**Background**

A national postal operator moves parcel pallets between floor stands in its sorting hubs. Drivers do this with pallet stackers, in aisles too narrow to swing a load. The operator will tender for 300 vehicles a year. It needs a low-profile jacking warehouse AGV with a turntable and a pallet riser. The vehicle drives under a pallet on its stand, lifts it, carries it and sets it down at any heading.

**Goals**

- Carry 600 kg, its centre up to 100 mm from the turntable's axis.
- Serve stands that hold the pallet's underside 580 to 680 mm above the floor: pass under with 30 mm to spare, and lift the pallet clear by 30 mm.
- With the riser off, pass under shelves with 370 mm of clear height.
- Turn on the spot with a pallet in a 1,750 mm square.
- Travel laden at 1.4 m/s or more, lift fully in 10 s and turn the load 90 degrees in 4 s.
- Work 8 hours a day, with 10 minutes an hour at a 48 V dock.

**Constraints**

- Pallets are 1200 x 1000 (ISO 6780), with three lengthwise bottom boards 100 wide at 450 centres. The stands' ledges leave 940 mm clear between them.
- Nothing may stick out past the pallet, with the chassis lengthwise or crosswise under it.
- Mass up to 250 kg, for mezzanine floors.
- Dry sealed concrete, 5 to 35 °C, slopes to 4%.
- ISO 3691-4. No finger traps at moving parts.
- One person can push a dead vehicle away.
- Our technicians change a drive wheel on site in 30 minutes. Bearings, seals and screws have standard sizes, so that we can tender for spares.
- Price up to €22,000.

# The design

**What the load asks for**

The design mass is 200 kg, but my group estimates add up to 226 kg, so I size with 226. Laden, that is 826 kg. I start and stop at 0.8 m/s². With 2% rolling resistance this takes 826 × 0.8 + 826 × 9.81 × 0.02 = 823 N. The worst load sits 100 mm off the axis, fully raised, while the vehicle brakes. Its centre is then about 1.1 m up.

**A riser, because the lift can't do it alone**

The base must pass under 370 mm, yet the pallet must reach 710 mm. With the riser off, the disc's top is at 332 mm, so a lift alone would need 378 mm of stroke. A scissor with 480 mm arms, closed at 112 mm between pins, can't do that: it would need 490 mm of height. A fixed riser bolted to the turntable makes up the difference. The stroke falls to 200 mm, with the pads at 540 to 740 mm.

Four upright screws lose to the scissor on height. A stroke of 200, a 74 mm nut and a 36.5 mm bearing pair make 310 mm, and there are 238 mm between base plate and platform.

**Turning about the load's own centre**

The two drive wheels stand at mid-length, under the turntable's axis. The pallet then sweeps its own diagonal, 1,562 mm. A drive axle 310 mm off-centre would sweep 2 × √(910² + 500²) = 2,077 mm and miss the 1,750 mm square.

Each wheel has a 48 V, 750 W servo with a 20:1 right-angle gearbox. It gives 2.4 × 20 × 0.92 = 44 N m, against 823 × 0.1 / 2 = 41 N m. At 3000 rpm the 200 mm wheel runs at 1.57 m/s. The gearbox's own bearings carry the wheel; its maker must confirm 1.9 kN, 44 mm from the face.

**Keeping six wheels on the floor**

On a rigid frame, the foot of a 4% ramp would lift the drive wheels: the front casters stand 13 mm up, and mid-length rises 6.6 mm. So each drive wheel shares a rocker with a rear caster, and the front casters share a beam on a lengthwise pin. The frame rests on three points.

The drive wheels carry 325/505 × 155/335 = 30% of the weight, so the 823 N need a friction of 0.34. In reverse the casters swing round. With the load 100 mm to the front, which moves the common centre 73 mm, the share then falls to 302/555 × 105/285 = 20%, and the friction needed rises to 0.51. At worst a caster carries about 2.7 kN against a rating of 300 kg (2.9 kN), too close to pass before weighing. After 2 degrees the rockers' noses meet rubber buffers, which steady a load too far back.

**A screw that pulls**

Lowered, the scissor multiplies the load: 665 kg × 9.81 × 467/112 = 27 kN on the screw. The same 750 W servo through 35:1 gives 2.4 × 35 × 0.9 × 2π × 0.85 / 0.01 m = 40 kN. The 32 x 10 ball screw works in tension, so it can't buckle. It would run back, so the motor has a 3.2 N m brake; the load needs about 1 N m there.

The screw's pull goes from a C45 thrust block into both side walls through 16 mm dowels at screw height: 13.6 kN on 201 mm² is 68 MPa. At the motor's full 40 kN the 6 mm walls bear 20,000 / 96 = 208 MPa, against 355 for S355. A spur pair sets the motor aside and leaves the middle free for the floor camera. A torque tube ties the inner arms together against off-centre loads. The pins run in dry PTFE-lined bushes.

**Turning without end**

A four-point slewing ring carries the disc. A 400 W servo drives it through a 40:1 worm and a 6:1 pinion: 1.27 × 40 × 0.68 × 6 = 207 N m. The load's inertia is 600/12 × (1.2² + 1.0²) = 122 kg m², or about 132 with offset and riser. At 0.8 rad/s² it takes 106 N m plus friction. Nothing electric turns with the deck, so no slip ring is needed.

**A deck between the ledges**

The deck is 880 mm wide, 30 mm clear of each ledge. Six pads meet the three bottom boards. An outer pad carries up to 1.6 kN at rest, 54 mm beyond the root of the rib's tail. The 26 mm rib and the 75 mm strip of deck above it take this at about 38 MPa, against some 65 for welded 5052; the welds' fatigue is to be worked out.

Disc, riser and deck are aluminium 5052, about 30 kg. In steel they would weigh nearly three times that and break the 250 kg limit.

**Made for 300 a year at €22,000**

A cast frame would need patterns and heavy machining. Laser-cut S355 plates, MIG welded, need only fixtures. Only the seats are milled after welding, so each has a land the cutter can reach. Holes that must line up are reamed then too.

The two shell halves are one ABS part, vacuum formed on one tool. Injection tooling for a piece this large doesn't pay at 600 a year. Three axes share one servo size. Apart from the slewing ring, bearings, seals, bushes and screws are ISO or DIN parts.

**Stopping for people**

A safety laser scanner looks out of a slot at each end. From 1.57 m/s the ramp takes 1.57² / 1.6 = 1.54 m, so the leading field reaches 2.2 m beyond the pallet. A bought two-channel safety controller reads scanners, stop buttons, bumper edges, wheel encoders, brake switches and the lift's low switch. The shell's opening stays 28 mm clear of every rigid part that comes down, and a bellows closes in the scissor.

**Cables and charge**

The harness lies on two trays above the rockers. Cables to the platform loop round a drum on the scissor's centre shaft and are clamped at both ends. A 48 V, 30 Ah pack stands behind the lift and charges at 20 A through rear contacts. Over a shift, 1.44 kWh plus 80 minutes at 0.96 kW allows an average draw of 340 W.

**Assembly and service**

The lift is built on the bench, lowered into the frame and dowelled. Its motor slides in through the front wall. Rockers, beam, battery, trays and electrics follow, then wheels, bellows, bands, shells and riser. A wheel comes off sideways once the shell halves, the side hatches, the bands and a bolted bridge are off. A hexagon key through the front band frees each wheel's brake.

**Check against the brief**

- **Payload of 600 kg, 100 mm off:** met on the level by calculation. With the load raised and to the rear, the front casters stay down to 870 N m / 721 kg m = 1.2 m/s². With the load toward a front corner, a rocker lifts first, at an estimated 1.0 m/s². A 4% slope uses up 0.4 of either, so slopes need the lift down. Even then the corner case leaves 1.0 × 721/588 − 0.4 = 0.8 m/s², no more than the ramp: not shown, so slopes need a lower speed and a gentler ramp. With the lift up, the safety controller allows only crawling, at 0.3 m/s, into and out of a stand. It takes the lift for down only while the low switch is closed and the lift's encoder, read over CAN, agrees: the switch alone opens only after some 35 mm of lift. To be proved by a load test.
- **Stands:** met, 40 mm under the lowest and 60 mm of lift at the highest. Deck 880 in 940 mm: met.
- **Shelves:** met, 334 mm over the deck camera's lens, which stands 2 mm above the disc.
- **Turning square:** met, 1,562 mm with the pallet centred.
- **Speed:** met on the level, 1.57 m/s. **Lift:** met, 7.1 s plus ramps. **90 degree turn:** met, 3.0 s.
- **Eight hours:** to be tested against the 340 W, which would empty the pack; the shift's draw is to be worked out first.
- **5 to 35 °C:** not shown. There is no fan, so the heat under the shell is to be worked out.
- **Inside the pallet:** met lengthwise, 966 mm over the bumpers and 880 mm over the deck. With the chassis crosswise, the pallet must be centred to within 17 mm. The model has it 22 mm off, and a bumper sticks out by 5: missed until the vehicle centres itself under the pallet before lifting.
- **Mass:** 226 kg estimated, above my own 200 kg. That is within a tenth of 250, and the load cells come on top: not shown until the parts are added up. To be weighed.
- **Slope:** torque met, 24 N m a wheel steady and 57 at a start, against 110 peak. In reverse, with the load 100 mm to the front, that start takes 1,147 N, a friction of 0.71: missed on polyurethane until the start is gentler. Grip at the ramp's foot, and for a laden start in reverse, is to be tested.
- **ISO 3691-4:** to be tested. **Finger gaps:** 28 mm at the shell's opening, against the 25 mm of ISO 13854; met there. Between the rising deck and the stand's ledges a 900 mm deck would leave 20 mm. At 880 mm it is (940 − 880) / 2 = 30 mm: met if the vehicle centres to 5 mm, which is to be measured.
- **Pushing by hand, and the 30-minute wheel change:** to be tested. Shell halves, hatches and bands must all come off first.
- **Standard spares:** missed for the slewing ring, whose sizes no standard fixes. Met for the other bearings, seals and screws. The caster screws are M8 x 16 and hold 8 mm deep in the pads; M8 x 18 would fill them, but ISO 4762 has none. Will the operator accept a ring tendered to our drawing?
- **Price:** not costed; a priced parts list must come before release. Welded plate, the shared shell tool and the shared servo serve it.

Weak spots, all still open:

- On a loss of power the wheel brakes alone pull 600 N, and the empty vehicle skids; how far is to be worked out. Laden down a 4% slope they leave (600 + 162 − 324) / 826 = 0.53 m/s², a stop in 2.3 m. That is beyond the 2.2 m field, so the speed there must fall.
- The bumpers have little travel, so the scanners do the protecting. The risk assessment must settle whether a deeper edge is needed.
- A load on the rear half of the pallet is outside the rating and leans the frame onto the nose buffers. Noticing it is missed: load cells under the slewing ring must find the load's centre at the stand, so that the vehicle sets such a pallet down again; their height and price are to be worked out.
- Winding up a dead lift means taking out the battery and the lift drive. The brake goes with it, and some 65 kg would come down. So the service kit needs two screw trestles, 520 to 730 mm high. With the pallet off, they go under the deck's side edges, which overhang the body by 65 mm, before the drive is loosened, and follow the deck up. The winding key is a ratchet, whose 180 mm handle can run back only until it rests on the base plate.

The load cells aren't in the model that follows, nor are the trestles and the ratchet. They hold up its release, and so do the priced parts list and the operator's answer on the ring.

design.py (build123d, millimetres) builds the pieces and their assembly, and ends with product, the parts list, where each made piece names the folder of its shop programs. Its other words: bodies: what moves as one, the first standing still; joins: how the copies of a body hold; joints: a tree, each at 0 in the pose drawn; stops: copies that meet at the end of a range; loops: pins that close a linkage; couples: gears, screws, belts and cables; rolls: how it runs on the floor; cables: drawn only; order: each copy with the way it comes from, and how far; show: about six seconds of the product at work; along: threaded on before the wire is fixed; slings: cloth or cord fast to two bodies; bends: pressed aside as the other moves; carries: the load of its use; yearly: how many are made in a year; spec: the ratings, loads, sizes and flows of such a product; drives: what moves each axis; tools: tool points with their payload; unit: two parts of one bought reducer or screw. Part 1 of 4:

FILE: design.py
"""Low-profile jacking warehouse AGV with a turntable and a pallet riser. The front faces -y."""
from functools import cache
from itertools import accumulate
from math import acos, asin, copysign, cos, degrees, hypot, pi, radians, sin, sqrt, tan

from build123d import *


# ---- Fasteners and fits
CLEAR = {3: 3.4, 4: 4.5, 5: 5.5, 6: 6.6, 8: 9, 10: 11}  # ISO 273 clearance holes
PITCH = {3: 0.5, 4: 0.7, 5: 0.8, 6: 1, 8: 1.25, 10: 1.5, 12: 1.75, 20: 1, 22: 1.5}
CAP_HEAD = {3: 5.5, 4: 7, 5: 8.5, 6: 10, 8: 13, 10: 16, 12: 18}  # ISO 4762
BUTTON_HEAD = {3: 5.7, 4: 7.6, 5: 9.5, 6: 10.5, 8: 14, 10: 17.5, 12: 21}  # ISO 7380
PANEL_HOLE = 22.5  # IEC 60947-5-1
RUN, TIGHT, RING_FIT, LEAD_IN = 0.05, 0.04, 0.01, 0.8  # running play, press fit, bearing seat k5, chamfer
EDGE_BREAK = 0.4  # on the cut edges of plates and bands that a hand meets, before welding and coating
KEY_W, KEY_DEPTH, KEY_RISE = 6, 2.8, 2.5  # DIN 6885 key 6 x 6: groove in the hub, height over the shaft
CLIPS = {20: (19, 26.5), 25: (23.9, 32)}  # DIN 471: groove and ring diameters
CLIP_T, CLIP_GROOVE, CLIP_PLAY, LUG_PLAY = 1.2, 1.3, 0.5, 3  # play under a circlip: behind one rolled plate, and behind two welded lugs
PEG_D, PEG_L, PEG_HOLE = 10, 20, 14  # the small dowel, and the depth of its blind holes
PULL_THREAD = (6, 10)  # DIN 7979: diameter and depth of the thread by which a dowel is drawn

# ---- Body in plan: bowed ends, a short flat, round corners, straight sides
BODY_L, BODY_W = 950, 750
END_R, CORNER_R, CORNER_A = 600, 160, 64
FLAT = (BODY_W / 2 - CORNER_R - (END_R - CORNER_R) * cos(radians(CORNER_A))) / sin(radians(CORNER_A))
SIDE = BODY_L / 2 - END_R + (END_R - CORNER_R) * sin(radians(CORNER_A)) - FLAT * cos(radians(CORNER_A))
RIM = [(END_R * radians(90 - CORNER_A), END_R), (FLAT, 0), (CORNER_R * radians(CORNER_A), CORNER_R), (SIDE, 0)]
U_FLAT, U_CORNER, U_SIDE, U_MID = accumulate(length for length, _ in RIM)  # stations along the rim from the nose

# ---- Skin
BASE_Z, BASE_T, PLATE = 28, 8, 6
FLOOR_Z = BASE_Z + BASE_T
BELT_Z, TOP_Z, SEAM = 165, 275, 1
SHELL_ROWS = [(BELT_Z, 0, 0), (220, 4, 9), (TOP_Z, 11, 28)]  # height, lean all round, further lean of the nose
SHELL_R, SHELL_WALL = 28, 3
OPENING, OPENING_R, OPENING_D = (406, 596), 8, 516  # 28 clear of all that is rigid and comes down: ISO 13854 asks 25 for a finger
FLAP, FLAP_T = [(203, 1), (274, 1), (274, 70), (216, 190), (203, 190)], 2
SHELL_POSTS, SHELL_HOLE = [(284, 130), (250, 340)], 6.6  # the wide holes take up the forming tolerance
BAND_IN, BAND_T = 2, 1.5
BAND_BACK = BAND_IN + BAND_T
SLOT_Z, SLOT_U = 140, 274  # scanner slot
LINER_Y, LINER_T, LINER_TOP, LINER_TAB, LINER_HOLE = 376.5, 1.5, 212, 90, 68  # the scanner's head dips through the hole
LENS_Z, LENS_H, LENS_U, LENS_DEPTH, LENS_EAR, LENS_PLAY, LED_T = 118, 12, (78, U_SIDE - 28), 12, 14, 2.2, 3
LENS_TIE, TIE_W = U_FLAT + FLAT / 2, 3  # a tie across the light slot keeps the band whole in the rolls
HATCH_W, HATCH_Z, HATCH_R, WINDOW_W, WINDOW_Z = 300, 80, 30, 236, 92
BUMPER_Z, BUMPER_H, BUMPER_OUT, BUMPER_U = 56, 48, 8, U_MID - 226
RAIL_H, RAIL_T, RAIL_U, RAIL_SCREWS = 30, 4, BUMPER_U - 4, (50, 230, 440)
EDGE_ROOM = BAND_IN - RAIL_T - 3  # the switching chamber of the edge
POST_W, POST_T = 20, 6
SHORT_POSTS, SHORT_HOLES = (U_FLAT + FLAT / 2, U_MID - 243), (98,)
TALL_POST, TALL_HOLES = U_MID - 133, (BUMPER_Z, 104, 150)
STOP_U, STOP_Z = -(U_SIDE - 42), 184
SWITCH_Z, ISOLATOR_U, RESET_U = 134, -(U_MID - 216), -(U_MID - 172)
KEY_HOLE = 12  # for the hexagon key that frees a wheel's brake
CHARGE_Z, CHARGE_BLOCK, CHARGE_WINDOW, CHARGE_PITCH, CHARGE_SCREWS = 100, (124, 16, 30), (84, 24), 44, 108
CHARGE_Y, CONTACT, CONTACT_STUD, CONTACT_HOLE = -466, (18, 13), 35, 8.2
CONTACT_FLATS, CONTACT_POCKET = 15, (26, 15.2, 3)  # the head's flats lie in a pocket of the block
# Behind the block, on each stud. The first nut holds the contact, lightly (2 N m, 9 MPa on the acetal); the second clamps the lug against it, metal on metal.
WASHER_8, NUT_8, LUG, SPRING_WASHER = (16, 8.4, 1.6), 6.8, (15, 8.4, 1.5), (18, 8.4, 2)  # outside, bore, thickness
LUG_BARREL = (8, 13, 27)  # diameter, and from where to where it stands off the stud
STACK = list(accumulate((CHARGE_BLOCK[1] - CONTACT_POCKET[2], WASHER_8[2], NUT_8, LUG[2], SPRING_WASHER[2])))

# ---- Frame
WALL_X, FRONT_Y, REAR_Y, WALL_TOP = 180, -262, 295, 222  # inner faces of the lift bay
WALL_OUT = WALL_X + PLATE
TOW_EAR, TOW_HOLE = (38, 40), 18  # for shackles
MILLED, BED_MARGIN, BED_R = 1, 3, 9  # seats that are milled into the welded frame
BED_Z = FLOOR_Z - MILLED
LUG_T, LUG_R, LUG_FOOT, LUG_TAIL, SNIPE = 12, 24, 72, 170, 8
RIB_X, RIB_TOP, GUSSET_H = 24, 78, 100
CAMERA, CAMERA_HOLE, CAMERA_Z, CAMERA_SCREWS, BRACKET_T, BRACKET_FOOT = (70, 32, 36), 64, 120, 20, 3, 36
MOTOR_WINDOW, CABLE_WINDOW = (88, 186), (-90, 100, 96, 90)
BASE_VENTS = [(-256, -215, 104, 130), (256, -215, 104, 130), (0, 337, 284, 52)]  # under the wheel motors, whose ends dip into them, and under the battery

# ---- Running gear
WHEEL_D, WHEEL_W, TRACK, HUB_D, RIM_T, WEB_T, HUB_R = 200, 50, 650, 184, 6, 12, 2
AXLE_Z = WHEEL_D / 2
TYRE_KEY, TYRE_KEY_AT = (4, 2), 12  # width and depth of the two grooves in the hub's rim, and their distance from its middle
WHEEL_PILOT, WHEEL_PCD, OUTPUT_D = 32, 52, 70
GEARBOX, GEARBOX_PILOT, GEARBOX_PCD, GEARBOX_NOSE = 90, 80, 100, 100
# Rated load: 600 kg with its centre within 100 of the turntable's axis. Raised and 100 to the rear, it keeps the front casters down to 1.2 m/s2 (2.1 if centred).
# The drivers start, stop and corner at 0.8 m/s2, and the brakes alone give 0.7 to 1.0 laden; the tyres need a friction of 0.2 empty at 0.8 m/s2, and 0.4 at most laden.
ROCKER_X, ROCKER_T, ROCKER_Y, SWING = 281, 12, 180, 3
PIVOT_Z = 84  # rockers, caster beam, lower arm pins and ball screw
SEAT_PAD, SEAT_X, SEAT_L, SEAT_R, SEAT_FOOT, SEAT_HOLES = (86, 120, 12), 202, 70, 20, (92, 16), (50, 72)
LAND_MARGIN, LAND_R = 2, 6
SEAT_Z = FLOOR_Z + SEAT_PAD[2] - MILLED
BUFFER, BUFFER_STUD = (16, 10), 8
CUP, CUP_FLOOR = (26, 19, 10), 2  # diameter, bore and height; the buffer stands 2 proud of its steel cup
# The rockers swing 2 degrees before their noses meet the buffers, so that the drive wheels keep their load at the foot of a ramp of 3 degrees.
# A load behind the rated range brings the frame onto these buffers, which pass up to 400 N m to the rear casters before the steel cups bear.
NOSE_BUFFER, NOSE_CUP = (25, 22), (36, 29, 18)
NOSE_STOP, TAIL_STOP, BEAM_STOP = 310, 44, 60  # from the pivots
NOSE_Z, TAIL_Z, BELLY_Z = (
    PIVOT_Z - (PIVOT_Z - FLOOR_Z - height) * cos(radians(SWING)) + (lever + d / 2) * sin(radians(SWING))
    for lever, (d, _, height) in ((NOSE_STOP, NOSE_CUP), (TAIL_STOP, CUP), (BEAM_STOP, CUP))
)
RELEASE_D, RELEASE_H, RELEASE_KEY = 16, 8, 6  # hand release of a wheel's brake
BRAKE_PLUG, BRAKE_PLUG_AT = 8, 14  # the plug of the brake's switch: its width, and how far behind the release it stands
CASTER_H, CASTER_D, CASTER_W, TRAIL, CASTER_PLATE, CASTER_HOLES, CASTER_WELL = 100, 70, 56, 25, (90, 70, 8), (70, 50), 142
REAR_CASTER, FRONT_CASTER, PAD, PAD_T = (270, 310), (170, -350), (92, 72), 10
WELL_X, WELL_L = 295, 180  # the wheel's well is open to the side
BRIDGE_X, BRIDGE, BRIDGE_SCREWS = 363.5, (15, 240, 8), 216
WHEEL_GUARD, WHEEL_GUARD_T, WHEEL_GUARD_Z = (59, 224), 1.5, (60, 216)
GUARD_FOOT, GUARD_FOOT_X, GUARD_FOOT_SCREWS = (15, 132), 286, 110
PAD_TOP = CASTER_H + PAD_T
NECK_H, THROAT_R = 46, 16  # the rocker's neck, which the rear caster bends and twists; its throat runs out ahead of the pad's weld

# ---- Scissor lift
ARM_L, ARM_W, ARM_T = 480, 54, 15
HEIGHT, STROKE, OVERRUN = 112, 200, 5  # pin to pin when lowered, working stroke, further way to each hard stop
LIFT_RANGE = (-OVERRUN, STROKE + OVERRUN)
SPAN, SPAN_LOW, SPAN_TOP = (sqrt(ARM_L**2 - (HEIGHT + lift) ** 2) for lift in (0, *LIFT_RANGE))
ARM_A = degrees(asin(HEIGHT / ARM_L))
FIXED_Y = -218
ROLLER_Y, UPPER_Z = FIXED_Y + SPAN, PIVOT_Z + HEIGHT
PIN_D, PIN_HEAD, BUSH_D, BUSH_FLANGE = 25, (34, 4), 28, (35, 1.5)  # ISO 3547 flanged bush; 39 MPa at most with 600 kg
SHAFT_D, SHAFT_END_D, END_PLAY, PIN_TIP = 28, 20, 0.5, 5
INNER_X, FORK_W = 136, 19  # the fork of each inner arm; that of the outer arm follows it
OUTER_X, SHIM_RING_T = INNER_X + FORK_W, 2
ARM_X = (INNER_X + END_PLAY + BUSH_FLANGE[1], OUTER_X + END_PLAY + BUSH_FLANGE[1])
GRIP, SPACER_D, SPACER_L, SPACER_BORE, TRUNNION_L = 2 * LUG_T + FORK_W, 32, 7.5, PIN_D + 0.1, 73
TUBE_D, TUBE_WALL, TUBE_AT = 60, 4, (100, 40)  # the torque tube: along the inner arms from their lower ends, and above them
CHEEK_T, CHEEK_LAND, CHEEK_PEGS, CHEEK_SCREWS = 8, 7, 80, 32
TUBE_PEG_D, TUBE_PEG_L = 16, 24  # ISO 2338: these dowels carry the tube's torque both ways, and end flush with the arm's outer face
BEAM_HUB = (44, 66)
BEAM_GRIP = BEAM_HUB[1] + 2 * (BUSH_FLANGE[1] + END_PLAY + LUG_T)
ROLLER_D, ROLLER_W, ROLLER_RACE, WASHER_D, WASHER_T = 52, 18, 30, 42, 1  # NA2205-2RS between two AS2542
LOWER_ROLLER_X, UPPER_ROLLER_X = ARM_X[0] + ARM_T + END_PLAY + WASHER_T, ARM_X[1] - WASHER_T - ROLLER_W
TRACK_Y, TRACK_PLAY, TRACK_SCREWS, TRACK_PEGS = (105, 290), 0.4, (120, 198, 276), (159, 237)
UPPER_T, TRACK_WEB, TRACK_LIP, UPPER_OVERRUN, TRACK_RIB = 12, 52, 18, 3, [(-170, 16), (60, 40)]  # the rib: y and depth
SCREW_D, SCREW_LEAD, SCREW_Y, WIND_KEY = 32, 10, (21, 290), (10, 9)  # the socket in its end: across flats, depth
NUT_D, NUT_L, NUT_FLANGE, NUT_PCD = 50, 62, (80, 62, 12), 65  # DIN 69051, 32 x 10
NUT_BORE, NUT_LAND, NUT_TURN, NUT_PLAY = 52, (8, 1), 67.5, 0.5  # the nut is turned so that the lands bear between its holes
SHOULDER, SHOULDER_THREAD = (8, 16), (6, 11)  # ISO 7379
BAR_T, BAR_BACK, BAR_H, BAR_END = 57, 25, 80, 44
# 31305 DF, ISO 355, over its cups and over its cones: 27 kN with 600 kg is half its dynamic rating, 40 kN two fifths of its static one.
THRUST_D, THRUST_W, CONES_W, SEAL_D, SEAL_W = 62, 36.5, 34, 47, 7
BLOCK_Y, BLOCK_T, BLOCK_TOP, BLOCK_SHOULDER, SHIM_T = 60, 44, 132, -44, 1
BLOCK_X, BLOCK_MID = WALL_X - SHIM_T, BLOCK_Y + BLOCK_T / 2
CONES_Y = BLOCK_Y + (THRUST_W - CONES_W) / 2  # the lock nut clamps gear, cones and spacer against the screw's shoulder
NOTCH_X, NOTCH_Z, NOTCH_R, BLOCK_EAR = (127, 157), 70, 12, 116  # the inner arms sink into the notches
BLOCK_SCREWS, BLOCK_PEGS, BLOCK_END_ZS, DOWEL_D, DOWEL_L, DOWEL_Z = (-132, -56, 56, 132), (-78, 78), (58, 104), 16, 28, 82
NIPPLE_Y, NIPPLE_D = BLOCK_Y + THRUST_W / 2, 6  # it feeds the groove in the ring between the two cups
HOOD_T, HOOD_X, HOOD_Y, HOOD_H, HOOD_NOSE, HOOD_ARCH = 1.5, (-54, 126), (30, 73.5), 92, (-48, 34), 44
HOOD_BOLTS = [(-32, 67), (110, 67)]
COMB_X, COMB_T, COMB_H, CAP_H, COMB_SCREWS, COMB_YS, COMB_GRIP = (-130, -71), 12, 39, 10, (-124, -77), (-240, -170), 0.3
LANES = {"encoder": (-115, 5), "motor": (-105, 9), "home": (-95, 3), "camera": (-87, 4)}  # x and diameter of the platform's cables
DRUM_X, DRUM_L, DRUM_D, DRUM_FLANGE, DRUM_BORE = -122, 43, 64, (76, 3), SHAFT_D + 0.2
SENSOR, SENSOR_SCREWS, SENSOR_X, SENSOR_YS, CABLE_HOLE = (18, 40, 24), 28, -122, (128, 264), (-106, 50, 16)  # the crossbar is over the first when the lift is up
COVER_W, COVER_T, COVER_PCD, COVER_THREAD, HOOD_THREAD = 84, 8, 84, 20, 10
GEAR_M, GEAR_TEETH, GEAR_W, GEAR_HUB, GEAR_BORE, BACKLASH = 2, 39, 18, (32, 10.5), 20, 0.15  # the motor's gear passes under the lowered centre shaft
GEAR_Y = CONES_Y - GEAR_HUB[1] - GEAR_W
MOTOR_X = GEAR_M * GEAR_TEETH
MOUNT_W, MOUNT_T, MOUNT_TOP, MOUNT_PILOT, MOUNT_PCD, MOUNT_SCREWS, MOUNT_PEGS = 82, 15, 120, 60, 70, 66, 38
MOUNT_Y = GEAR_Y - GEAR_HUB[1] - MOUNT_T
KEEPER_W, KEEPER_T = 20, 1
REDUCER_L = 110

# ---- Platform and turntable
PLATFORM, PLATFORM_T = (350, 540), 10
PLATFORM_WINDOWS = [(-72, 0, 52, 118), (72, 0, 52, 118), (0, 200, 250, 100), (85, -195, 62, 110), (-85, -218, 62, 64)]
PLATFORM_Z = UPPER_Z + ROLLER_D / 2 + TRACK_WEB
PLATFORM_TOP, RING_SEAT = PLATFORM_Z + PLATFORM_T, 2  # the slewing ring's seats are milled this deep
RING_Z = PLATFORM_TOP - RING_SEAT
RING_M, RING_TEETH, PINION_TEETH, PINION_W = 2.5, 126, 21, 24
RING_H, RING_BORE, RING_RACE, RING_BOSS, RING_PCDS = 40, 226, 268, 304, (246, 288)
PINION_Y = -RING_M * (RING_TEETH + PINION_TEETH) / 2
WORM_BOX, WORM_OFFSET, WORM_NOSE, WORM_PILOT, WORM_PCD = 78, 40, 62, 60, 75
HOME_Y, FLAG_D = 80, 8
GUARD_FLOOR, GUARD_BOLTS = (326, 92, 2), [(336, 160), (180, 526)]  # holes for ring and pinion, thickness
BELLOWS_GAP, FOLDS, FOLD_DEPTH, FOLD_WALL, CLOTH_T, BELLOWS_LAP = 6, 10, 18, 3, 0.5, 13
BELLOWS_FRAME, BELLOWS_FRAME_T, FRAME_SCREWS = (400, 592), 3, (2 * WALL_X + PLATE, 340)
DISC_D, DISC_T, DISC_HOLE, GUARD_D, GUARD_T, GUARD_H = 590, 12, 120, 460, 4, 30
DISC_Z = RING_Z + RING_H - RING_SEAT
FOOT, FOOT_T, FOOT_HOLE, FOOT_SCREWS = 400, 20, 236, [(176, 60), (60, 176)]
FOOT_Z = DISC_Z + DISC_T
RIB_AT, RIB_T, RIB_WAIST, RIB_REACH, RIB_NOSE, RIB_R = 130, 8, 158, 365, 34, 130
RIB_TAIL = (434, 26, 12)  # the cross ribs run on under the outer pads: reach, depth at root and tip
DECK, DECK_T, DECK_R, DECK_Z, DECK_HOLE = (880, 800), 8, 30, 528, 160  # 30 clear of each ledge of a stand: ISO 13854 asks 25 for a finger
DECK_PAD, DECK_PAD_R, DECK_PADS = (38, 200, 4), 10, [(-419, RIB_AT), (0, 190), (419, RIB_AT)]
PALLET, BOARD_T, BLOCK_H, CARTON = (1000, 1200), 15, 66, (304, 384, 264)
PALLET_AT = (-22, -35, DECK_Z + DECK_T + DECK_PAD[2])
PALLET_H = 3 * BOARD_T + BLOCK_H

# ---- Gear motors: flange, length of stator, brake and encoder
SERVO_750, SERVO_400 = (80, 100, 40, 25), (60, 88, 36, 24)
SERVO_RPM, WHEEL_RATIO, LIFT_RATIO, WORM_RATIO = 3000, 20, 35, 40

# ---- Electrics
TRAY_Z, TRAY_T, TRAY_W, TRAY_L, TRAY_FLANGE, TRAY_SCREWS, TRAY_SCREW_Z = 173, 4, 108, 730, (500, 34), (-230, -80, 80, 230), 195
DEVICE_X, EAR, EAR_T, PLUG_H, POST_D = 236, 10, 4, 10, 12
# Each device: case x, y, z and the y of its middle on the tray.
DRIVER, COMPUTER, CONVERTER, CONTACTOR, FUSE, BUS = (72, 100, 34), (76, 130, 40), (64, 70, 30), (54, 40, 46), (70, 24, 26), (76, 34, 24)
WHEEL_DRIVER_Y, AXIS_DRIVER_Y, COMPUTER_Y, BOARD_Y, BUS_Y, CONTACTOR_Y, CONVERTER_Y, FUSE_Y = -205, -70, 235, 70, 32, 102, 192, 276
BOARD, BOARD_R, BOARD_HOLE, BOARD_LIFT = (76, 120, 1.6), 3, 3.2, 8
BOARD_HOLES = [(x, y) for x in (-33, 33) for y in (-55, 0, 55)]
BATTERY, BATTERY_SCREWS = (316, 70, 220), (332, 110, 200)
SCANNER, SCANNER_R, SCANNER_Z, SCANNER_HOLES = (80, 80, 46), 8, 189, (50, 28)  # the case, the height of its middle, and the threads in its back
SCANNER_HEAD = [(76, 0), (62, 34), (62, 38), (58, 40)]  # diameter, and depth under the case; the scan plane lies 14 down, in the middle of the slot
SPEAKER_AT, SPEAKER_HOLES = (0, 186), 52
SAFETY, SAFETY_AT = (76, 120, 50), (-106, 177)  # the safety controller on the front wall: case, x and z


def put(at, axis=(0, 0, 1), across=None):
    """The place whose z lies along axis and whose x lies along across."""
    return Plane(at, x_dir=across or ((0, 1, 0) if abs(Vector(axis).X) > 0.99 else Vector(1, 0, 0) - Vector(axis) * Vector(axis).X), z_dir=axis).location


def ring_of(diameter, count, start=0):
    return [(diameter / 2 * cos(radians(start + 360 * k / count)), diameter / 2 * sin(radians(start + 360 * k / count))) for k in range(count)]


def corners(width, height):
    return [(sx * width / 2, sy * height / 2) for sx in (-1, 1) for sy in (-1, 1)]


def rim(u, inset=0.0):
    """The point at station u of the front half's rim, and the outward direction there."""
    x, y, a, left = 0, -BODY_L / 2, 0, abs(u)
    for length, r in RIM:
        step = min(left, length)
        left -= step
        if r:
            x, y, a = x + r * (sin(a + step / r) - sin(a)), y - r * (cos(a + step / r) - cos(a)), a + step / r
        else:
            x, y = x + step * cos(a), y + step * sin(a)
    out = Vector(copysign(sin(a), u), -cos(a))
    return Vector(copysign(x, u), y) - out * inset, out


def on_rim(u, z, inset=0.0):
    """The place on the rim whose z points outward and whose y points up."""
    point, out = rim(u, inset)
    return put(point + Vector(0, 0, z), out, (-out.Y, out.X, 0))


def rim_edges(u0, u1, inset):
    knots = [u0, *sorted(k for u in (U_FLAT, U_CORNER, U_SIDE) for k in (u, -u) if u0 + 0.01 < k < u1 - 0.01), u1]
    edges = []
    for a, b in zip(knots, knots[1:]):
        (p, n), (q, m) = rim(a, inset), rim(b, inset)
        edges.append(Edge.make_line(p, q) if (n - m).length < 1e-9 else Edge.make_three_point_arc(p, rim((a + b) / 2, inset)[0], q))
    return edges


def rim_strip(u0, u1, outer, inner):
    """The strip between two insets of the rim, from station u0 to u1."""
    with BuildSketch() as strip:
        with BuildLine():
            add(rim_edges(u0, u1, outer) + rim_edges(u0, u1, inner))
            for u in (u0, u1):
                Line(rim(u, outer)[0], rim(u, inner)[0])
        make_face()
    return strip.sketch


def rim_area(inset, back=0.0):
    """The front half's plan, inset from the rim and carried on to y = back."""
    half = BODY_W / 2 - inset
    with BuildSketch() as area:
        with BuildLine():
            add(rim_edges(-U_SIDE, U_SIDE, inset))
            Polyline((half, -SIDE), (half, back), (-half, back), (-half, -SIDE))
        make_face()
    return area.sketch


def gear_outline(module, teeth, backlash=BACKLASH):
    """Involute spur teeth of 20 degrees, with a tooth on +x."""
    pitch = module * teeth / 2
    base, tip, root = pitch * cos(radians(20)), pitch + module, pitch - 1.25 * module
    involute = lambda r: tan(acos(base / r)) - acos(base / r)
    half = lambda r: (pi * module / 2 - backlash) / (2 * pitch) + involute(pitch) - involute(max(r, base))
    start = max(base, root)
    with BuildSketch() as wheel:
        with BuildLine():
            for k in range(teeth):
                at = lambda r, side, k=k: (r * cos(2 * pi * k / teeth + side * half(r)), r * sin(2 * pi * k / teeth + side * half(r)))
                for side in (-1, 1):
                    ThreePointArc(at(start, side), at((start + tip) / 2, side), at(tip, side))
                    if start > root:
                        Line(at(root, side), at(start, side))
                Line(at(tip, -1), at(tip, 1))
                Line(at(root, 1), at(root, -1, (k + 1) % teeth))
        make_face()
    return wheel.sketch


def half_section(points):
    """The section of a turned piece, from (diameter, z) points."""
    with BuildSketch(Plane.XZ) as section:
        Polygon(*[(d / 2, z) for d, z in points], align=None)
    return section.sketch


UP, DOWN = (Align.CENTER, Align.CENTER, Align.MIN), (Align.CENTER, Align.CENTER, Align.MAX)
CUT = Mode.SUBTRACT


# ================================================================ Skin
@cache
def shell_body(wall, back):
    """The front shell's body, wall inside its outer face and carried on to y = back."""
    with BuildPart() as body:
        rows = [(z, lean + wall, nose * (1 + wall / 200)) for z, lean, nose in SHELL_ROWS]  # a leaning wall lies further in
        loft([Pos(0, nose, z) * rim_area(inset, back - nose) for z, inset, nose in rows])
        if wall:
            split(bisect_by=Plane.XY.offset(TOP_Z - wall), keep=Keep.BOTTOM)
        fillet(body.edges().group_by(Axis.Z)[-1].sort_by(Axis.Y)[:-1], SHELL_R - wall)
    return body.part


def shell_opening():
    with BuildSketch() as opening:
        RectangleRounded(*OPENING, OPENING_R)
        Circle(OPENING_D / 2)
        fillet([v for v in opening.vertices() if abs(hypot(v.X, v.Y) - OPENING_D / 2) < 0.01 and abs(v.Y) > 1], OPENING_R)
    return opening.sketch


def make_shell_flap():
    """Soft rubber under the shell's top; it shuts the round part of the opening and gives way to a finger"""
    with BuildPart() as flap:
        with BuildSketch() as outline:
            Polygon(*FLAP, align=None)
            fillet(outline.vertices(), FLAP_T)
        extrude(amount=FLAP_T)
    return flap.part


SHELL_SCREWS = [(side * x, -y) for x, y in SHELL_POSTS for side in (-1, 1)]
STOP_TILT = 4  # the stop button stands square to the leaning wall


def stop_place():
    return on_rim(STOP_U, STOP_Z, (STOP_Z - BELT_Z) * tan(radians(STOP_TILT))) * Rot(-STOP_TILT, 0, 0)


def make_shell():
    """Half of the blue shell; the rear one is the same piece turned round."""
    with BuildPart() as shell:
        add(shell_body(0, 20))
        add(shell_body(SHELL_WALL, 40), mode=CUT)
        split(bisect_by=Plane.XZ.offset(SEAM / 2))
        extrude(Pos(0, 0, TOP_Z) * shell_opening(), -2 * SHELL_WALL, mode=CUT)
        with Locations(*[(x, y, TOP_Z) for x, y in SHELL_SCREWS]):
            Hole(SHELL_HOLE / 2, 2 * SHELL_WALL)
        with Locations(stop_place()):
            Cylinder(PANEL_HOLE / 2, 20, mode=CUT)
    return shell.part


BAND_SCREWS = [(side * u, z) for side in (-1, 1) for u, z in [*((u, z) for u in SHORT_POSTS for z in SHORT_HOLES), *((TALL_POST, z) for z in TALL_HOLES)]]
BUMPER_CABLE_U, GROMMET_D = 120, 8
RAIL_BOLTS = [side * u for side in (-1, 1) for u in RAIL_SCREWS]


def band_edges(rear):
    """The cut faces whose edges are broken: foot, top, ends, scanner slot and charging window
    Level ones are (u0, u1, z, 1 if it looks up), upright ones (u, z0, z1, 1 if it looks toward higher stations)."""
    end, top = U_MID - SEAM / 2, BELT_Z - SEAM
    level, upright = [(-end, end, BASE_Z, -1), (-SLOT_U, SLOT_U, SLOT_Z, 1)], []
    for side in (-1, 1):
        level.append((*sorted((side * SLOT_U, side * (U_MID - WINDOW_W / 2))), top, 1))
        upright += [(side * end, BASE_Z, WINDOW_Z, side), (side * SLOT_U, SLOT_Z, top, -side)]
        if rear:
            w, h = CHARGE_WINDOW[0] / 2, CHARGE_WINDOW[1] / 2
            level.append((-w, w, CHARGE_Z + side * h, -side))
            upright.append((side * w, CHARGE_Z - h, CHARGE_Z + h, -side))
    return level, upright


def band_cuts(rear):
    """Windows (u0, u1, z0, z1) and holes (u, z, d) of a band."""
    windows = [(-SLOT_U, SLOT_U, SLOT_Z, BELT_Z)]
    holes = [(u, z, CLEAR[5]) for u, z in BAND_SCREWS] + [(u, BUMPER_Z, CLEAR[4]) for u in RAIL_BOLTS] + [(BUMPER_CABLE_U, BUMPER_Z, GROMMET_D)]
    for side in (-1, 1):
        for u0, u1 in ((LENS_U[0] - LENS_PLAY, LENS_TIE - TIE_W / 2), (LENS_TIE + TIE_W / 2, LENS_U[1] + LENS_PLAY)):
            windows.append((*sorted((side * u0, side * u1)), LENS_Z - 0.2, LENS_Z + LENS_H + 0.2))
        windows.append((*sorted((side * (U_MID - WINDOW_W / 2), side * U_MID)), WINDOW_Z, BELT_Z))
    if rear:
        windows.append((-CHARGE_WINDOW[0] / 2, CHARGE_WINDOW[0] / 2, CHARGE_Z - CHARGE_WINDOW[1] / 2, CHARGE_Z + CHARGE_WINDOW[1] / 2))
        holes += [(side * CHARGE_SCREWS / 2, CHARGE_Z, CLEAR[5]) for side in (-1, 1)]
        holes += [(ISOLATOR_U, SWITCH_Z, PANEL_HOLE), (RESET_U, SWITCH_Z, PANEL_HOLE)]
    else:
        holes += [(side * (U_MID - GEARBOX_NOSE - SERVO_750[1] - SERVO_750[2] / 2), AXLE_Z, KEY_HOLE) for side in (-1, 1)]
    return windows, holes


def band(rear):
    windows, holes = band_cuts(rear)
    with BuildPart() as sheet:
        extrude(Pos(0, 0, BASE_Z) * rim_strip(SEAM / 2 - U_MID, U_MID - SEAM / 2, BAND_IN, BAND_BACK), BELT_Z - SEAM - BASE_Z, (0, 0, 1))
        for u0, u1, z0, z1 in windows:
            extrude(Pos(0, 0, z0) * rim_strip(u0, u1, 0, 6), z1 - z0, (0, 0, 1), mode=CUT)
        for u, z, d in holes:
            with Locations(on_rim(u, z, BAND_IN)):
                Cylinder(d / 2, 8, mode=CUT)
        runs = [Pos(0, 0, z) * Wire(rim_edges(u0, u1, inset)) for u0, u1, z, _ in band_edges(rear)[0] for inset in (BAND_IN, BAND_BACK)]
        chamfer([edge for edge in sheet.edges() if any(run.distance_to(edge @ 0.5) < 0.01 for run in runs)], EDGE_BREAK)
    return sheet.part


def make_front_band():
    return band(rear=False)


def make_rear_band():
    """With openings for charging contacts, isolator and reset button"""
    return band(rear=True)


def liner_floor():
    with BuildSketch() as floor:
        add(rim_area(BAND_BACK))
        with Locations((0, -LINER_Y - 2 * LINER_T)):
            Rectangle(2 * rim(SLOT_U)[0].X + 20, 100, align=(Align.CENTER, Align.MAX), mode=Mode.INTERSECT)
        holes([(0, -LINER_Y - LINER_T - SCANNER[1] / 2)], LINER_HOLE)
    return floor.sketch


def liner_wall():
    """The back wall, in x and z."""
    with BuildSketch() as wall:
        with Locations((0, SLOT_Z + LINER_T)):
            Rectangle(2 * rim(SLOT_U)[0].X + 20, BELT_Z - SLOT_Z, align=(Align.CENTER, Align.MIN))
            Rectangle(LINER_TAB, LINER_TOP - SLOT_Z - LINER_T, align=(Align.CENTER, Align.MIN))
        fillet(wall.vertices().filter_by_position(Axis.Y, BELT_Z, LINER_TOP), 5)
        with Locations((0, SCANNER_Z)), Locations(*corners(*SCANNER_HOLES)):
            Circle(CLEAR[4] / 2, mode=CUT)
    return wall.sketch


def bend_section(y, z, t):
    """A bend of radius t from a floor that comes from -y with its top at z, up into a wall whose outer face is at y."""
    with BuildSketch(Plane.YZ) as section:
        with Locations((y - 2 * t, z + t)):
            Circle(2 * t)
            Circle(t, mode=CUT)
            Rectangle(2 * t, 2 * t, align=(Align.MIN, Align.MAX), mode=Mode.INTERSECT)
    return section.sketch


def make_scanner_liner():
    """Floor and back wall of the scanner slot; the scanner hangs on its tab."""
    with BuildPart() as liner:
        extrude(Pos(0, 0, SLOT_Z - LINER_T) * liner_floor(), LINER_T, (0, 0, 1))
        extrude(bend_section(-LINER_Y, SLOT_Z, LINER_T), rim(SLOT_U)[0].X + 10, both=True)
        extrude(Plane.XZ.offset(LINER_Y) * liner_wall(), LINER_T)
    return liner.part


def make_light_lens():
    """A light guide that stands in the band's slot; its ears are bonded behind the band."""
    with BuildPart() as lens:
        with BuildSketch():
            add(rim_strip(LENS_U[0], LENS_TIE - TIE_W, BAND_IN - 1, BAND_BACK))
            add(rim_strip(LENS_TIE + TIE_W, LENS_U[1], BAND_IN - 1, BAND_BACK))
            add(rim_strip(LENS_U[0] - LENS_EAR, LENS_U[1] + LENS_EAR, BAND_BACK, LENS_DEPTH))
        extrude(amount=LENS_H, dir=(0, 0, 1))
    return lens.part


def make_led_strip():
    with BuildPart() as strip:
        extrude(Pos(0, 0, 1) * rim_strip(*LENS_U, LENS_DEPTH, LENS_DEPTH + LED_T), LENS_H - 2, (0, 0, 1))
    return strip.part


def make_side_hatch():
    with BuildPart() as hatch:
        with BuildSketch() as outline:
            with Locations((0, HATCH_Z)):
                Rectangle(HATCH_W, BELT_Z - SEAM - HATCH_Z, align=(Align.CENTER, Align.MIN))
            fillet(outline.vertices().group_by(Axis.Y)[0], HATCH_R)
            fillet(outline.vertices().group_by(Axis.Y)[-1], 2)
            with Locations(*[(side * (U_MID - TALL_POST), z) for side in (-1, 1) for z in TALL_HOLES[1:]]):
                Circle(CLEAR[5] / 2, mode=CUT)
        extrude(amount=BAND_IN)
    return hatch.part


def make_bumper_rail():
    """Screwed on from inside the band, so that band and bumper come off together."""
    with BuildPart() as rail:
        extrude(rim_strip(-RAIL_U, RAIL_U, BAND_IN - RAIL_T, BAND_IN), RAIL_H / 2, both=True)
        for u, d in [*((u, 4) for u in RAIL_BOLTS), (BUMPER_CABLE_U, GROMMET_D)]:
            with Locations(on_rim(u, 0)):
                Cylinder(d / 2, 10, mode=CUT)
    return rail.part


def make_safety_edge():
    """A rubber switching edge that covers the rail."""
    with BuildPart() as edge:
        extrude(rim_strip(-BUMPER_U, BUMPER_U, -BUMPER_OUT, BAND_IN), BUMPER_H / 2, both=True)
        outside = Wire(rim_edges(-BUMPER_U, BUMPER_U, -BUMPER_OUT))
        fillet([e for e in edge.edges().filter_by(Plane.XY) if outside.distance_to((e.center().X, e.center().Y, 0)) < 0.01], 9)
        for inset, height in ((BAND_IN - RAIL_T, RAIL_H), (EDGE_ROOM, 14)):
            extrude(rim_strip(-U_MID, U_MID, inset, BAND_BACK), height / 2, both=True, mode=CUT)
    return edge.part


# ================================================================ Turntable and riser
DISC_SCREWS = ring_of(RING_PCDS[1], 8, 22.5)
RISER_SCREWS = [p for x, y in FOOT_SCREWS for p in corners(2 * x, 2 * y)]


DISC_SEAT, PLATFORM_SEAT = (RING_RACE - 12, RING_BOSS + RUN), (RING_BORE - RUN, RING_RACE + 4)  # inner and outer diameter


def make_turntable_disc():
    """The groove in its underside is milled after welding and centres it on the slewing gear"""
    with BuildPart() as disc:
        with BuildSketch():
            Circle(DISC_D / 2)
            Circle(DISC_HOLE / 2, mode=CUT)
            with Locations(*RISER_SCREWS):
                Circle(8 / 2, mode=CUT)
            with Locations((0, HOME_Y)):
                Circle(FLAG_D / 2, mode=CUT)
        extrude(amount=DISC_T)
        add(tube(*DISC_SEAT[::-1], 0, RING_SEAT), mode=CUT)
        with Locations(*[(x, y, DISC_T) for x, y in DISC_SCREWS]):
            CounterSinkHole(CLEAR[8] / 2, 2.24 * 8 / 2, counter_sink_angle=90)
    return disc.part


def make_gear_guard():
    """A rolled skirt, welded under the disc."""
    with BuildPart() as guard:
        Cylinder(GUARD_D / 2, GUARD_H, align=DOWN)
        Hole(GUARD_D / 2 - GUARD_T)
    return guard.part


GUARD_SCREWS = [p for size in GUARD_BOLTS for p in corners(*size)]


def make_guard_floor():
    """Covers the platform, clamps the bellows to it and shuts the skirt from below"""
    bore, gap, t = GUARD_FLOOR
    with BuildPart() as floor:
        with BuildSketch():
            RectangleRounded(*PLATFORM, 14)
            Circle(GUARD_D / 2)
            Circle(bore / 2, mode=CUT)
            with Locations((0, PINION_Y / 2)):
                SlotCenterToCenter(-PINION_Y, gap, rotation=90, mode=CUT)
            holes(GUARD_SCREWS, CLEAR[4])
        extrude(amount=t)
    return floor.part


BELLOWS_Z = WALL_TOP + BELLOWS_FRAME_T


def make_bellows():
    """Closes the scissor in at every height. Lowered, it lies folded inside the shell"""
    around = lambda gap: (PLATFORM[0] + 2 * gap, PLATFORM[1] + 2 * gap)
    top, rise = PLATFORM_TOP + CLOTH_T, (PLATFORM_TOP + CLOTH_T - BELLOWS_Z) / (2 * FOLDS)
    with BuildPart() as bellows:
        for wall, mode in ((FOLD_WALL, Mode.ADD), (0, CUT)):
            for k in range(2 * FOLDS + 1):
                with BuildSketch(Plane.XY.offset(BELLOWS_Z + k * rise)):
                    Rectangle(*around(BELLOWS_GAP + wall + (FOLD_DEPTH - FOLD_WALL) * (k % 2)))
            loft(ruled=True, mode=mode)
        with BuildSketch(Plane.XY.offset(BELLOWS_Z)):
            Rectangle(*around(BELLOWS_GAP + FOLD_DEPTH))
            Rectangle(*around(BELLOWS_GAP), mode=CUT)
        extrude(amount=CLOTH_T)
        with BuildSketch(Plane.XY.offset(top)):
            Rectangle(*around(BELLOWS_GAP + FOLD_WALL))
            Rectangle(*around(-BELLOWS_LAP), mode=CUT)
            holes(GUARD_SCREWS, CLEAR[4])
        extrude(amount=-CLOTH_T)
    return bellows.part


def make_bellows_frame():
    """Lies on the side walls and carries the bellows' foot"""
    with BuildPart() as frame:
        with BuildSketch():
            RectangleRounded(*BELLOWS_FRAME, 4)
            RectangleRounded(2 * WALL_X, PLATFORM[1] + 2 * BELLOWS_GAP - 4, 4, mode=CUT)
            with Locations(*corners(*FRAME_SCREWS)):
                Circle(PLATE)
        extrude(amount=BELLOWS_FRAME_T)
        with Locations(*[(x, y, BELLOWS_FRAME_T) for x, y in corners(*FRAME_SCREWS)]):
            CounterSinkHole(CLEAR[3] / 2, 2.24 * 3 / 2, counter_sink_angle=90)
    return frame.part


def make_riser_foot():
    with BuildPart() as foot:
        with BuildSketch():
            RectangleRounded(FOOT, FOOT, 12)
            RectangleRounded(FOOT_HOLE, FOOT_HOLE, 20, mode=CUT)
            with Locations(*RISER_SCREWS):
                Circle(CLEAR[8] / 2, mode=CUT)
        extrude(amount=FOOT_T)
    return foot.part


RIB_H = DECK_Z - FOOT_Z - FOOT_T


def riser_rib(slots_up, tail=None):
    """A web with hollow flanks; the four are halved into each other."""
    with BuildPart() as rib:
        with BuildSketch() as outline:
            with BuildLine():
                Polyline((RIB_WAIST + RIB_R, RIB_H - RIB_NOSE - 18), (RIB_REACH - 20, RIB_H - RIB_NOSE - 12), (RIB_REACH, RIB_H - RIB_NOSE + 14), (RIB_REACH, RIB_H), (0, RIB_H), (0, 0), (RIB_WAIST, 0))
                RadiusArc((RIB_WAIST, 0), (RIB_WAIST + RIB_R, RIB_H - RIB_NOSE - 18), RIB_R)
            make_face()
            if tail:
                reach, root, tip = tail
                Polygon((RIB_REACH - 20, RIB_H), (RIB_REACH - 20, RIB_H - RIB_NOSE - 12), (RIB_REACH, RIB_H - root), (reach, RIB_H - tip), (reach, RIB_H), align=None)
            with Locations((RIB_AT, RIB_H if slots_up else 0)):
                Rectangle(RIB_T + 0.3, RIB_H + 0.4, mode=CUT)
            mirror(about=Plane.YZ)
        extrude(amount=RIB_T, dir=(0, 0, 1))
    return rib.part


def make_cross_rib():
    return riser_rib(slots_up=True, tail=RIB_TAIL)


def make_long_rib():
    return riser_rib(slots_up=False)


def make_deck():
    with BuildPart() as deck:
        with BuildSketch():
            RectangleRounded(*DECK, DECK_R)
            Circle(DECK_HOLE / 2, mode=CUT)
            with GridLocations(530, 1, 2, 1):  # hand and key openings
                RectangleRounded(200, 200, DECK_R, mode=CUT)
            with GridLocations(550, 530, 2, 2):
                RectangleRounded(200, 180, DECK_R, mode=CUT)
            with Locations(*corners(2 * FOOT_SCREWS[1][0], 2 * FOOT_SCREWS[1][1])):
                Circle(12, mode=CUT)
        extrude(amount=DECK_T)
    return deck.part


def make_deck_pad():
    with BuildPart() as pad:
        with BuildSketch():
            RectangleRounded(*DECK_PAD[:2], DECK_PAD_R)
        extrude(amount=DECK_PAD[2])
    return pad.part


def make_pallet():
    w, l = PALLET
    with BuildPart() as pallet:
        for z in (0, BOARD_T + BLOCK_H):
            with Locations((0, 0, z)), GridLocations((w - 100) / 2, 1, 3, 1):
                Box(100, l, BOARD_T, align=UP)
        with Locations((0, 0, BOARD_T)), GridLocations((w - 100) / 2, (l - 150) / 2, 3, 3):
            Box(100, 150, BLOCK_H, align=UP)
        with Locations((0, 0, PALLET_H - BOARD_T)), GridLocations(1, (l - 100) / 8, 1, 9):
            Box(w, 100, BOARD_T, align=UP)
    return pallet.part


def make_carton():
    with BuildPart() as carton:
        Box(*CARTON, align=UP)
        fillet(carton.edges(), 5)
        with Locations((0, 0, CARTON[2])):
            Box(3, CARTON[1], 4, mode=CUT)
    return carton.part


# ================================================================ Frame
BLOCK_BOLTS = [(x, BLOCK_MID) for x in BLOCK_SCREWS]
BLOCK_ENDS = [(BLOCK_MID, z) for z in BLOCK_END_ZS]
TRACK_X = LOWER_ROLLER_X + ROLLER_W / 2
TRACK_BOLTS = [(side * TRACK_X, y) for side in (-1, 1) for y in TRACK_SCREWS]
MOUNT_BOLTS = [(MOTOR_X + side * MOUNT_SCREWS / 2, MOUNT_Y + MOUNT_T / 2) for side in (-1, 1)]
BED_PEGS = [*((x, BLOCK_MID) for x in BLOCK_PEGS), *((side * TRACK_X, y) for side in (-1, 1) for y in TRACK_PEGS)]
PULL_PEGS = [(MOTOR_X + side * MOUNT_PEGS / 2, MOUNT_Y + MOUNT_T / 2) for side in (-1, 1)]
BASE_PEGS = BED_PEGS + PULL_PEGS
NOSE_BUFFERS, TAIL_BUFFERS = ([(side * (ROCKER_X + ROCKER_T / 2), ROCKER_Y + y) for side in (-1, 1)] for y in (-NOSE_STOP, TAIL_STOP))
BUFFERS = [*TAIL_BUFFERS, *((side * BEAM_STOP, FRONT_CASTER[1]) for side in (-1, 1))]
SEAT_MID = SEAT_X + SEAT_L / 2
SEAT_BOLTS, SEAT_PEGS = [(SEAT_MID + x, y) for x, y in corners(*SEAT_HOLES)], [(SEAT_MID, way * SEAT_HOLES[1] / 2) for way in (-1, 1)]
SEAT_PORTS = [(side * x, ROCKER_Y + y) for side in (-1, 1) for x, y in SEAT_BOLTS + SEAT_PEGS]  # the seat pads are tapped and reamed from below, through these
SEAT_CLAMPS = [(SEAT_MID, way * (SEAT_PAD[1] / 2 - 6)) for way in (-1, 1)]  # tooling holes through pad and base plate: the frame is screwed down here while the lands are milled
BRIDGE_BOLTS = corners(2 * BRIDGE_X, BRIDGE_SCREWS)
SENSOR_BOLTS = [(SENSOR_X, y + way * SENSOR_SCREWS / 2) for y in SENSOR_YS for way in (-1, 1)]
BRACKET_BOLTS = [(-CAMERA[0] / 2 - BRACKET_FOOT + 10, way * CAMERA_SCREWS / 2) for way in (-1, 1)]
CASTERS = [(side * x, y) for x, y in (REAR_CASTER, FRONT_CASTER) for side in (-1, 1)]


def holes(points, diameter):
    """Round holes in the sketch that is being drawn."""
    for point in points:
        add(Face(Wire.make_circle(diameter / 2)).moved(Pos(point)), mode=CUT)


MOUNT_SLIDE = 52  # the motor's gear slides this far, under the centre shaft and into mesh
# The seats of thrust block, lower tracks and motor mount: x, y, width, length. They are milled, and all dowel holes reamed, after welding.
LIFT_BEDS = [
    (0, BLOCK_MID, 2 * (TRACK_X + BED_MARGIN) + ARM_T, BLOCK_T + 2 * BED_MARGIN),
    *((side * TRACK_X, (BLOCK_Y + TRACK_Y[1]) / 2 + BED_MARGIN, ARM_T + 2 * BED_MARGIN, TRACK_Y[1] - BLOCK_Y) for side in (-1, 1)),
    (MOTOR_X, MOUNT_Y + (MOUNT_T - MOUNT_SLIDE) / 2, MOUNT_W + 2 * BED_MARGIN, MOUNT_T + MOUNT_SLIDE + 2 * BED_MARGIN),
]


def beds(places, radius=BED_R):
    with BuildSketch() as seats:
        for x, y, w, l in places:
            with Locations((x, y)):
                RectangleRounded(w, l, radius)
    return seats.sketch


def make_base_plate():
    with BuildPart() as plate:
        with BuildSketch():
            add(rim_area(BAND_BACK + 0.5))
            mirror(about=Plane.XZ)
            with GridLocations(BODY_W, 1, 2, 1):
                RectangleRounded(BODY_W - 2 * WELL_X, WELL_L, 10, mode=CUT)
            for x, y, w, l in BASE_VENTS:
                with Locations((x, y)):
                    RectangleRounded(w, l, 20, mode=CUT)
            holes(CASTERS, CASTER_WELL)
            holes([(0, 0)], CAMERA_HOLE)
            holes(BLOCK_BOLTS + TRACK_BOLTS + MOUNT_BOLTS, CLEAR[8])
            holes(BASE_PEGS, PEG_D)
            holes([(x, COMB_YS[0]) for x in COMB_SCREWS], 5)
            holes(SEAT_PORTS, CLEAR[10])
            holes([(side * x, ROCKER_Y + y) for side in (-1, 1) for x, y in SEAT_CLAMPS], CLEAR[5])
            holes(NOSE_BUFFERS + BUFFERS + BRIDGE_BOLTS, 6)
            holes(SENSOR_BOLTS + BRACKET_BOLTS, 4)
        extrude(amount=BASE_T, dir=(0, 0, 1))
        chamfer(plate.faces().sort_by(Axis.Z)[0].outer_wire().edges(), EDGE_BREAK)
        extrude(Pos(0, 0, BASE_T) * beds(LIFT_BEDS), MILLED, (0, 0, -1), mode=CUT)
    return plate.part


def make_well_bridge():
    """Shuts the wheel's well; with it off, the wheel comes out sideways."""
    with BuildPart() as bridge:
        with BuildSketch():
            RectangleRounded(*BRIDGE[:2], 3)
            holes([(0, way * BRIDGE_SCREWS / 2) for way in (-1, 1)], CLEAR[6])
        extrude(amount=BRIDGE[2])
    return bridge.part


FRAME_THREAD = 10

def make_side_wall():
    """Drawn in the vehicle's y and z. The vehicle is towed and hoisted by the ears at its ends."""
    length, middle, (reach, height) = REAR_Y - FRONT_Y + 2 * PLATE, (FRONT_Y + REAR_Y) / 2, TOW_EAR
    with BuildPart() as wall:
        with BuildSketch():
            with Locations((middle, WALL_TOP)):
                Rectangle(length, WALL_TOP - FLOOR_Z, align=(Align.CENTER, Align.MAX))
                RectangleRounded(length + 2 * reach, height, 12, align=(Align.CENTER, Align.MAX))
            holes([(middle + way * (length + reach) / 2, WALL_TOP - height / 2) for way in (-1, 1)], TOW_HOLE)
            with Locations((-70, 120)):
                RectangleRounded(200, 104, 30, mode=CUT)
            with Locations((195, 124)):
                RectangleRounded(140, 96, 30, mode=CUT)
            holes([(FIXED_Y, PIVOT_Z)], PIN_D)
            holes([(BLOCK_MID, DOWEL_Z)], DOWEL_D)
            holes(BLOCK_ENDS, CLEAR[10])
            holes([(y, TRAY_SCREW_Z) for y in TRAY_SCREWS], 5)
        extrude(amount=PLATE)
        with Locations(*[put((way * FRAME_SCREWS[1] / 2, WALL_TOP, PLATE / 2), (0, -1, 0)) for way in (-1, 1)]):
            Cylinder(3 / 2, FRAME_THREAD, align=UP, mode=CUT)
    return wall.part


SPEAKER_BOLTS = [(SPEAKER_AT[0] + x, SPEAKER_AT[1] + z) for x, z in corners(SPEAKER_HOLES, SPEAKER_HOLES)]
BATTERY_BOLTS = [(side * BATTERY_SCREWS[0] / 2, z) for side in (-1, 1) for z in BATTERY_SCREWS[1:]]


def make_front_wall():
    """The lift motor goes in through its doorway; the cables of platform, floor camera and lift switches pass the window."""
    with BuildPart() as wall:
        with BuildSketch():
            with Locations((0, FLOOR_Z)):
                Rectangle(2 * WALL_X, WALL_TOP - FLOOR_Z, align=(Align.CENTER, Align.MIN))
            with Locations((MOTOR_X, 0)):
                RectangleRounded(MOTOR_WINDOW[0], 2 * MOTOR_WINDOW[1], 15, mode=CUT)
            with Locations(CABLE_WINDOW[:2]):
                RectangleRounded(*CABLE_WINDOW[2:], 15, mode=CUT)
            holes(SPEAKER_BOLTS + [(SAFETY_AT[0] - y, SAFETY_AT[1] + x) for x, y in ear_holes(SAFETY)], 4)
        extrude(amount=PLATE)
    return wall.part


def make_rear_wall():
    with BuildPart() as wall:
        with BuildSketch():
            with Locations((0, (FLOOR_Z + WALL_TOP) / 2)):
                Rectangle(2 * WALL_X, WALL_TOP - FLOOR_Z)
                RectangleRounded(290, 130, 30, mode=CUT)
            holes(BATTERY_BOLTS, 6)
        extrude(amount=PLATE)
    return wall.part


# Milled after welding, inside a rim that takes the beads and keeps the cutter's holder off wall and gusset; it runs out at the pad's free end.
SEAT_LAND = (SEAT_MID - WALL_OUT + LAND_R / 2, 0, SEAT_L + 2 * LAND_MARGIN + LAND_R, SEAT_FOOT[0] + 2 * LAND_MARGIN)


def make_seat_pad():
    with BuildPart() as pad:
        with BuildSketch():
            Rectangle(*SEAT_PAD[:2], align=(Align.MIN, Align.CENTER))
            holes([(x - WALL_OUT, y) for x, y in SEAT_BOLTS], 8)
            holes([(x - WALL_OUT, y) for x, y in SEAT_PEGS], PEG_D)
            holes([(x - WALL_OUT, y) for x, y in SEAT_CLAMPS], CLEAR[5])
        extrude(amount=SEAT_PAD[2])
        extrude(Pos(0, 0, SEAT_PAD[2]) * beds([SEAT_LAND], LAND_R), MILLED, (0, 0, -1), mode=CUT)
    return pad.part


def make_seat_gusset():
    """Braces the rocker's seat pad against the side wall."""
    length, _, toe = SEAT_PAD
    with BuildPart() as gusset:
        with BuildSketch():
            Polygon((SNIPE, 0), (length, 0), (length, toe), (SNIPE, GUSSET_H), (0, GUSSET_H), (0, SNIPE), align=None)
        extrude(amount=PLATE)
    return gusset.part


def make_arm_lug():
    """Drawn in the vehicle's y and z. Its long tail spreads the scissor's pull into base plate and front wall."""
    top, tail = PIVOT_Z + LUG_R, FIXED_Y + LUG_TAIL
    with BuildPart() as plate:
        with BuildSketch() as outline:
            Polygon((FRONT_Y + SNIPE, FLOOR_Z), (tail, FLOOR_Z), (tail, FLOOR_Z + LUG_T), (FIXED_Y + LUG_R, top), (FRONT_Y, top), (FRONT_Y, FLOOR_Z + SNIPE), align=None)
            fillet(outline.vertices().group_by(Axis.Y)[-1].sort_by(Axis.X)[-1], LUG_R)
            holes([(FIXED_Y, PIVOT_Z)], PIN_D)
        extrude(amount=LUG_T)
    return plate.part


def eye_outline(radius, foot, drop):
    """A round eye at the origin, whose flanks run down to a foot at y = -drop."""
    turn = acos(radius / hypot(foot / 2, drop)) - asin(drop / hypot(foot / 2, drop))
    x, y = radius * cos(turn), radius * sin(turn)
    with BuildSketch() as outline:
        with BuildLine():
            Polyline((-x, y), (-foot / 2, -drop), (foot / 2, -drop), (x, y))
            ThreePointArc((x, y), (0, radius), (-x, y))
        make_face()
    return outline.sketch


def lug(drop):
    with BuildPart() as plate:
        with BuildSketch():
            add(eye_outline(LUG_R, LUG_FOOT, drop))
            Circle(PIN_D / 2, mode=CUT)
        extrude(amount=LUG_T, dir=(0, 0, 1))
    return plate.part


def make_pivot_lug():
    return lug(PIVOT_Z - FLOOR_Z)


def make_platform_lug():
    return lug(PLATFORM_Z - UPPER_Z)


def make_lug_rib():
    length = FRONT_Y - PLATE - FRONT_CASTER[1] - BEAM_GRIP / 2
    with BuildPart() as rib:
        with BuildSketch():
            Polygon((0, 0), (length, 0), (length, 2 * (RIB_TOP - FLOOR_Z)), (0, RIB_TOP - FLOOR_Z), align=None)
        extrude(amount=PLATE)
    return rib.part


def post(heights):
    with BuildPart() as strip:
        with BuildSketch() as outline:
            with Locations((0, FLOOR_Z)):
                Rectangle(POST_W, heights[-1] + POST_W / 2 - FLOOR_Z, align=(Align.CENTER, Align.MIN))
            fillet(outline.vertices().group_by(Axis.Y)[-1], 4)
            holes([(0, z) for z in heights], 5)
        extrude(amount=POST_T)
    return strip.part


def make_short_post():
    return post(SHORT_HOLES)


def make_tall_post():
    return post(TALL_HOLES)


def make_camera_bracket():
    """An angle whose upright stands at x = 0 and whose foot points to -x."""
    t = BRACKET_T
    with BuildPart() as bracket:
        with BuildSketch(Plane.XZ) as section:
            Polygon((0, 0), (0, CAMERA_Z - FLOOR_Z), (-t, CAMERA_Z - FLOOR_Z), (-t, t), (-BRACKET_FOOT, t), (-BRACKET_FOOT, 0), align=None)
            fillet(section.vertices().sort_by_distance((-t, t, 0))[0], t)
            fillet(section.vertices().sort_by_distance((0, 0, 0))[0], 2 * t)
        extrude(amount=CAMERA[1] / 2, both=True)
        with Locations(*[(x + CAMERA[0] / 2, y, 0) for x, y in BRACKET_BOLTS]):
            Hole(CLEAR[4] / 2)
        with Locations(*[put((0, y, CAMERA_Z - FLOOR_Z - CAMERA[2] / 2), (1, 0, 0)) for _, y in BRACKET_BOLTS]):
            Hole(CLEAR[4] / 2)
    return bracket.part


# ================================================================ Turned pieces and standard parts
def turned(points):
    """A solid of revolution about z, from (diameter, z) points."""
    with BuildPart() as piece:
        revolve(half_section(points), Axis.Z)
    return piece.part


def tube(outer, inner, z0, z1):
    return turned([(inner, z0), (outer, z0), (outer, z1), (inner, z1)])


def grooved_end(d, z, tip=PIN_TIP):
    """A shaft's end with a DIN 471 groove that begins at z."""
    groove = CLIPS[round(d)][0]
    return [(d, z), (groove, z), (groove, z + CLIP_GROOVE), (d, z + CLIP_GROOVE), (d, z + tip - LEAD_IN), (d - 2 * LEAD_IN, z + tip)]


def pin_profile(land, end):
    """A headed pin: the head lies below z = 0, and the land under it is a press fit."""
    d, h = PIN_HEAD
    neck = [(PIN_D + TIGHT, 0), (PIN_D + TIGHT, land), (PIN_D - RUN, land + 1)] if land else [(PIN_D - RUN, 0)]
    return [(d - 2 * LEAD_IN, -h), (d, LEAD_IN - h), (d, 0), *neck, *end]


def solid(profile):
    return turned([(0, profile[0][1]), *profile, (0, profile[-1][1])])


ROCKER_GRIP = ROCKER_X + ROCKER_T - SEAT_X + BUSH_FLANGE[1] + SHIM_RING_T + 0.1
PIVOT_PIN = pin_profile(LUG_T - 1, grooved_end(PIN_D - RUN, GRIP + LUG_PLAY))
BEAM_PIN = pin_profile(LUG_T - 1, grooved_end(PIN_D - RUN, BEAM_GRIP + LUG_PLAY))
TRUNNION_PIN = pin_profile(0, [(PIN_D - RUN, TRUNNION_L - LEAD_IN), (PIN_D - RUN - 2 * LEAD_IN, TRUNNION_L)])
ROCKER_SHAFT = pin_profile(ROCKER_T, grooved_end(PIN_D - RUN, ROCKER_GRIP))
# Half of each cross shaft, from its shoulder outward.
SHAFT_GRIP, ROLLER_SEAT = ARM_X[1] + ARM_T + CLIP_PLAY, PIN_D - 0.02
CENTRE_SHAFT = [(SHAFT_D, ARM_X[0]), (PIN_D + TIGHT, ARM_X[0]), (PIN_D + TIGHT, ARM_X[0] + ARM_T - 1), (PIN_D - RUN, ARM_X[0] + ARM_T), *grooved_end(PIN_D - RUN, SHAFT_GRIP, 4)]
ROLLER_SHAFT = [(SHAFT_D, UPPER_ROLLER_X - WASHER_T), (ROLLER_SEAT, UPPER_ROLLER_X - WASHER_T), (ROLLER_SEAT, ARM_X[1] - 0.2), (PIN_D - 0.4, ARM_X[1]), (SHAFT_END_D + TIGHT, ARM_X[1]), *grooved_end(SHAFT_END_D + TIGHT, SHAFT_GRIP, 4)]
POST_L = TOP_Z - SHELL_WALL - TRAY_Z
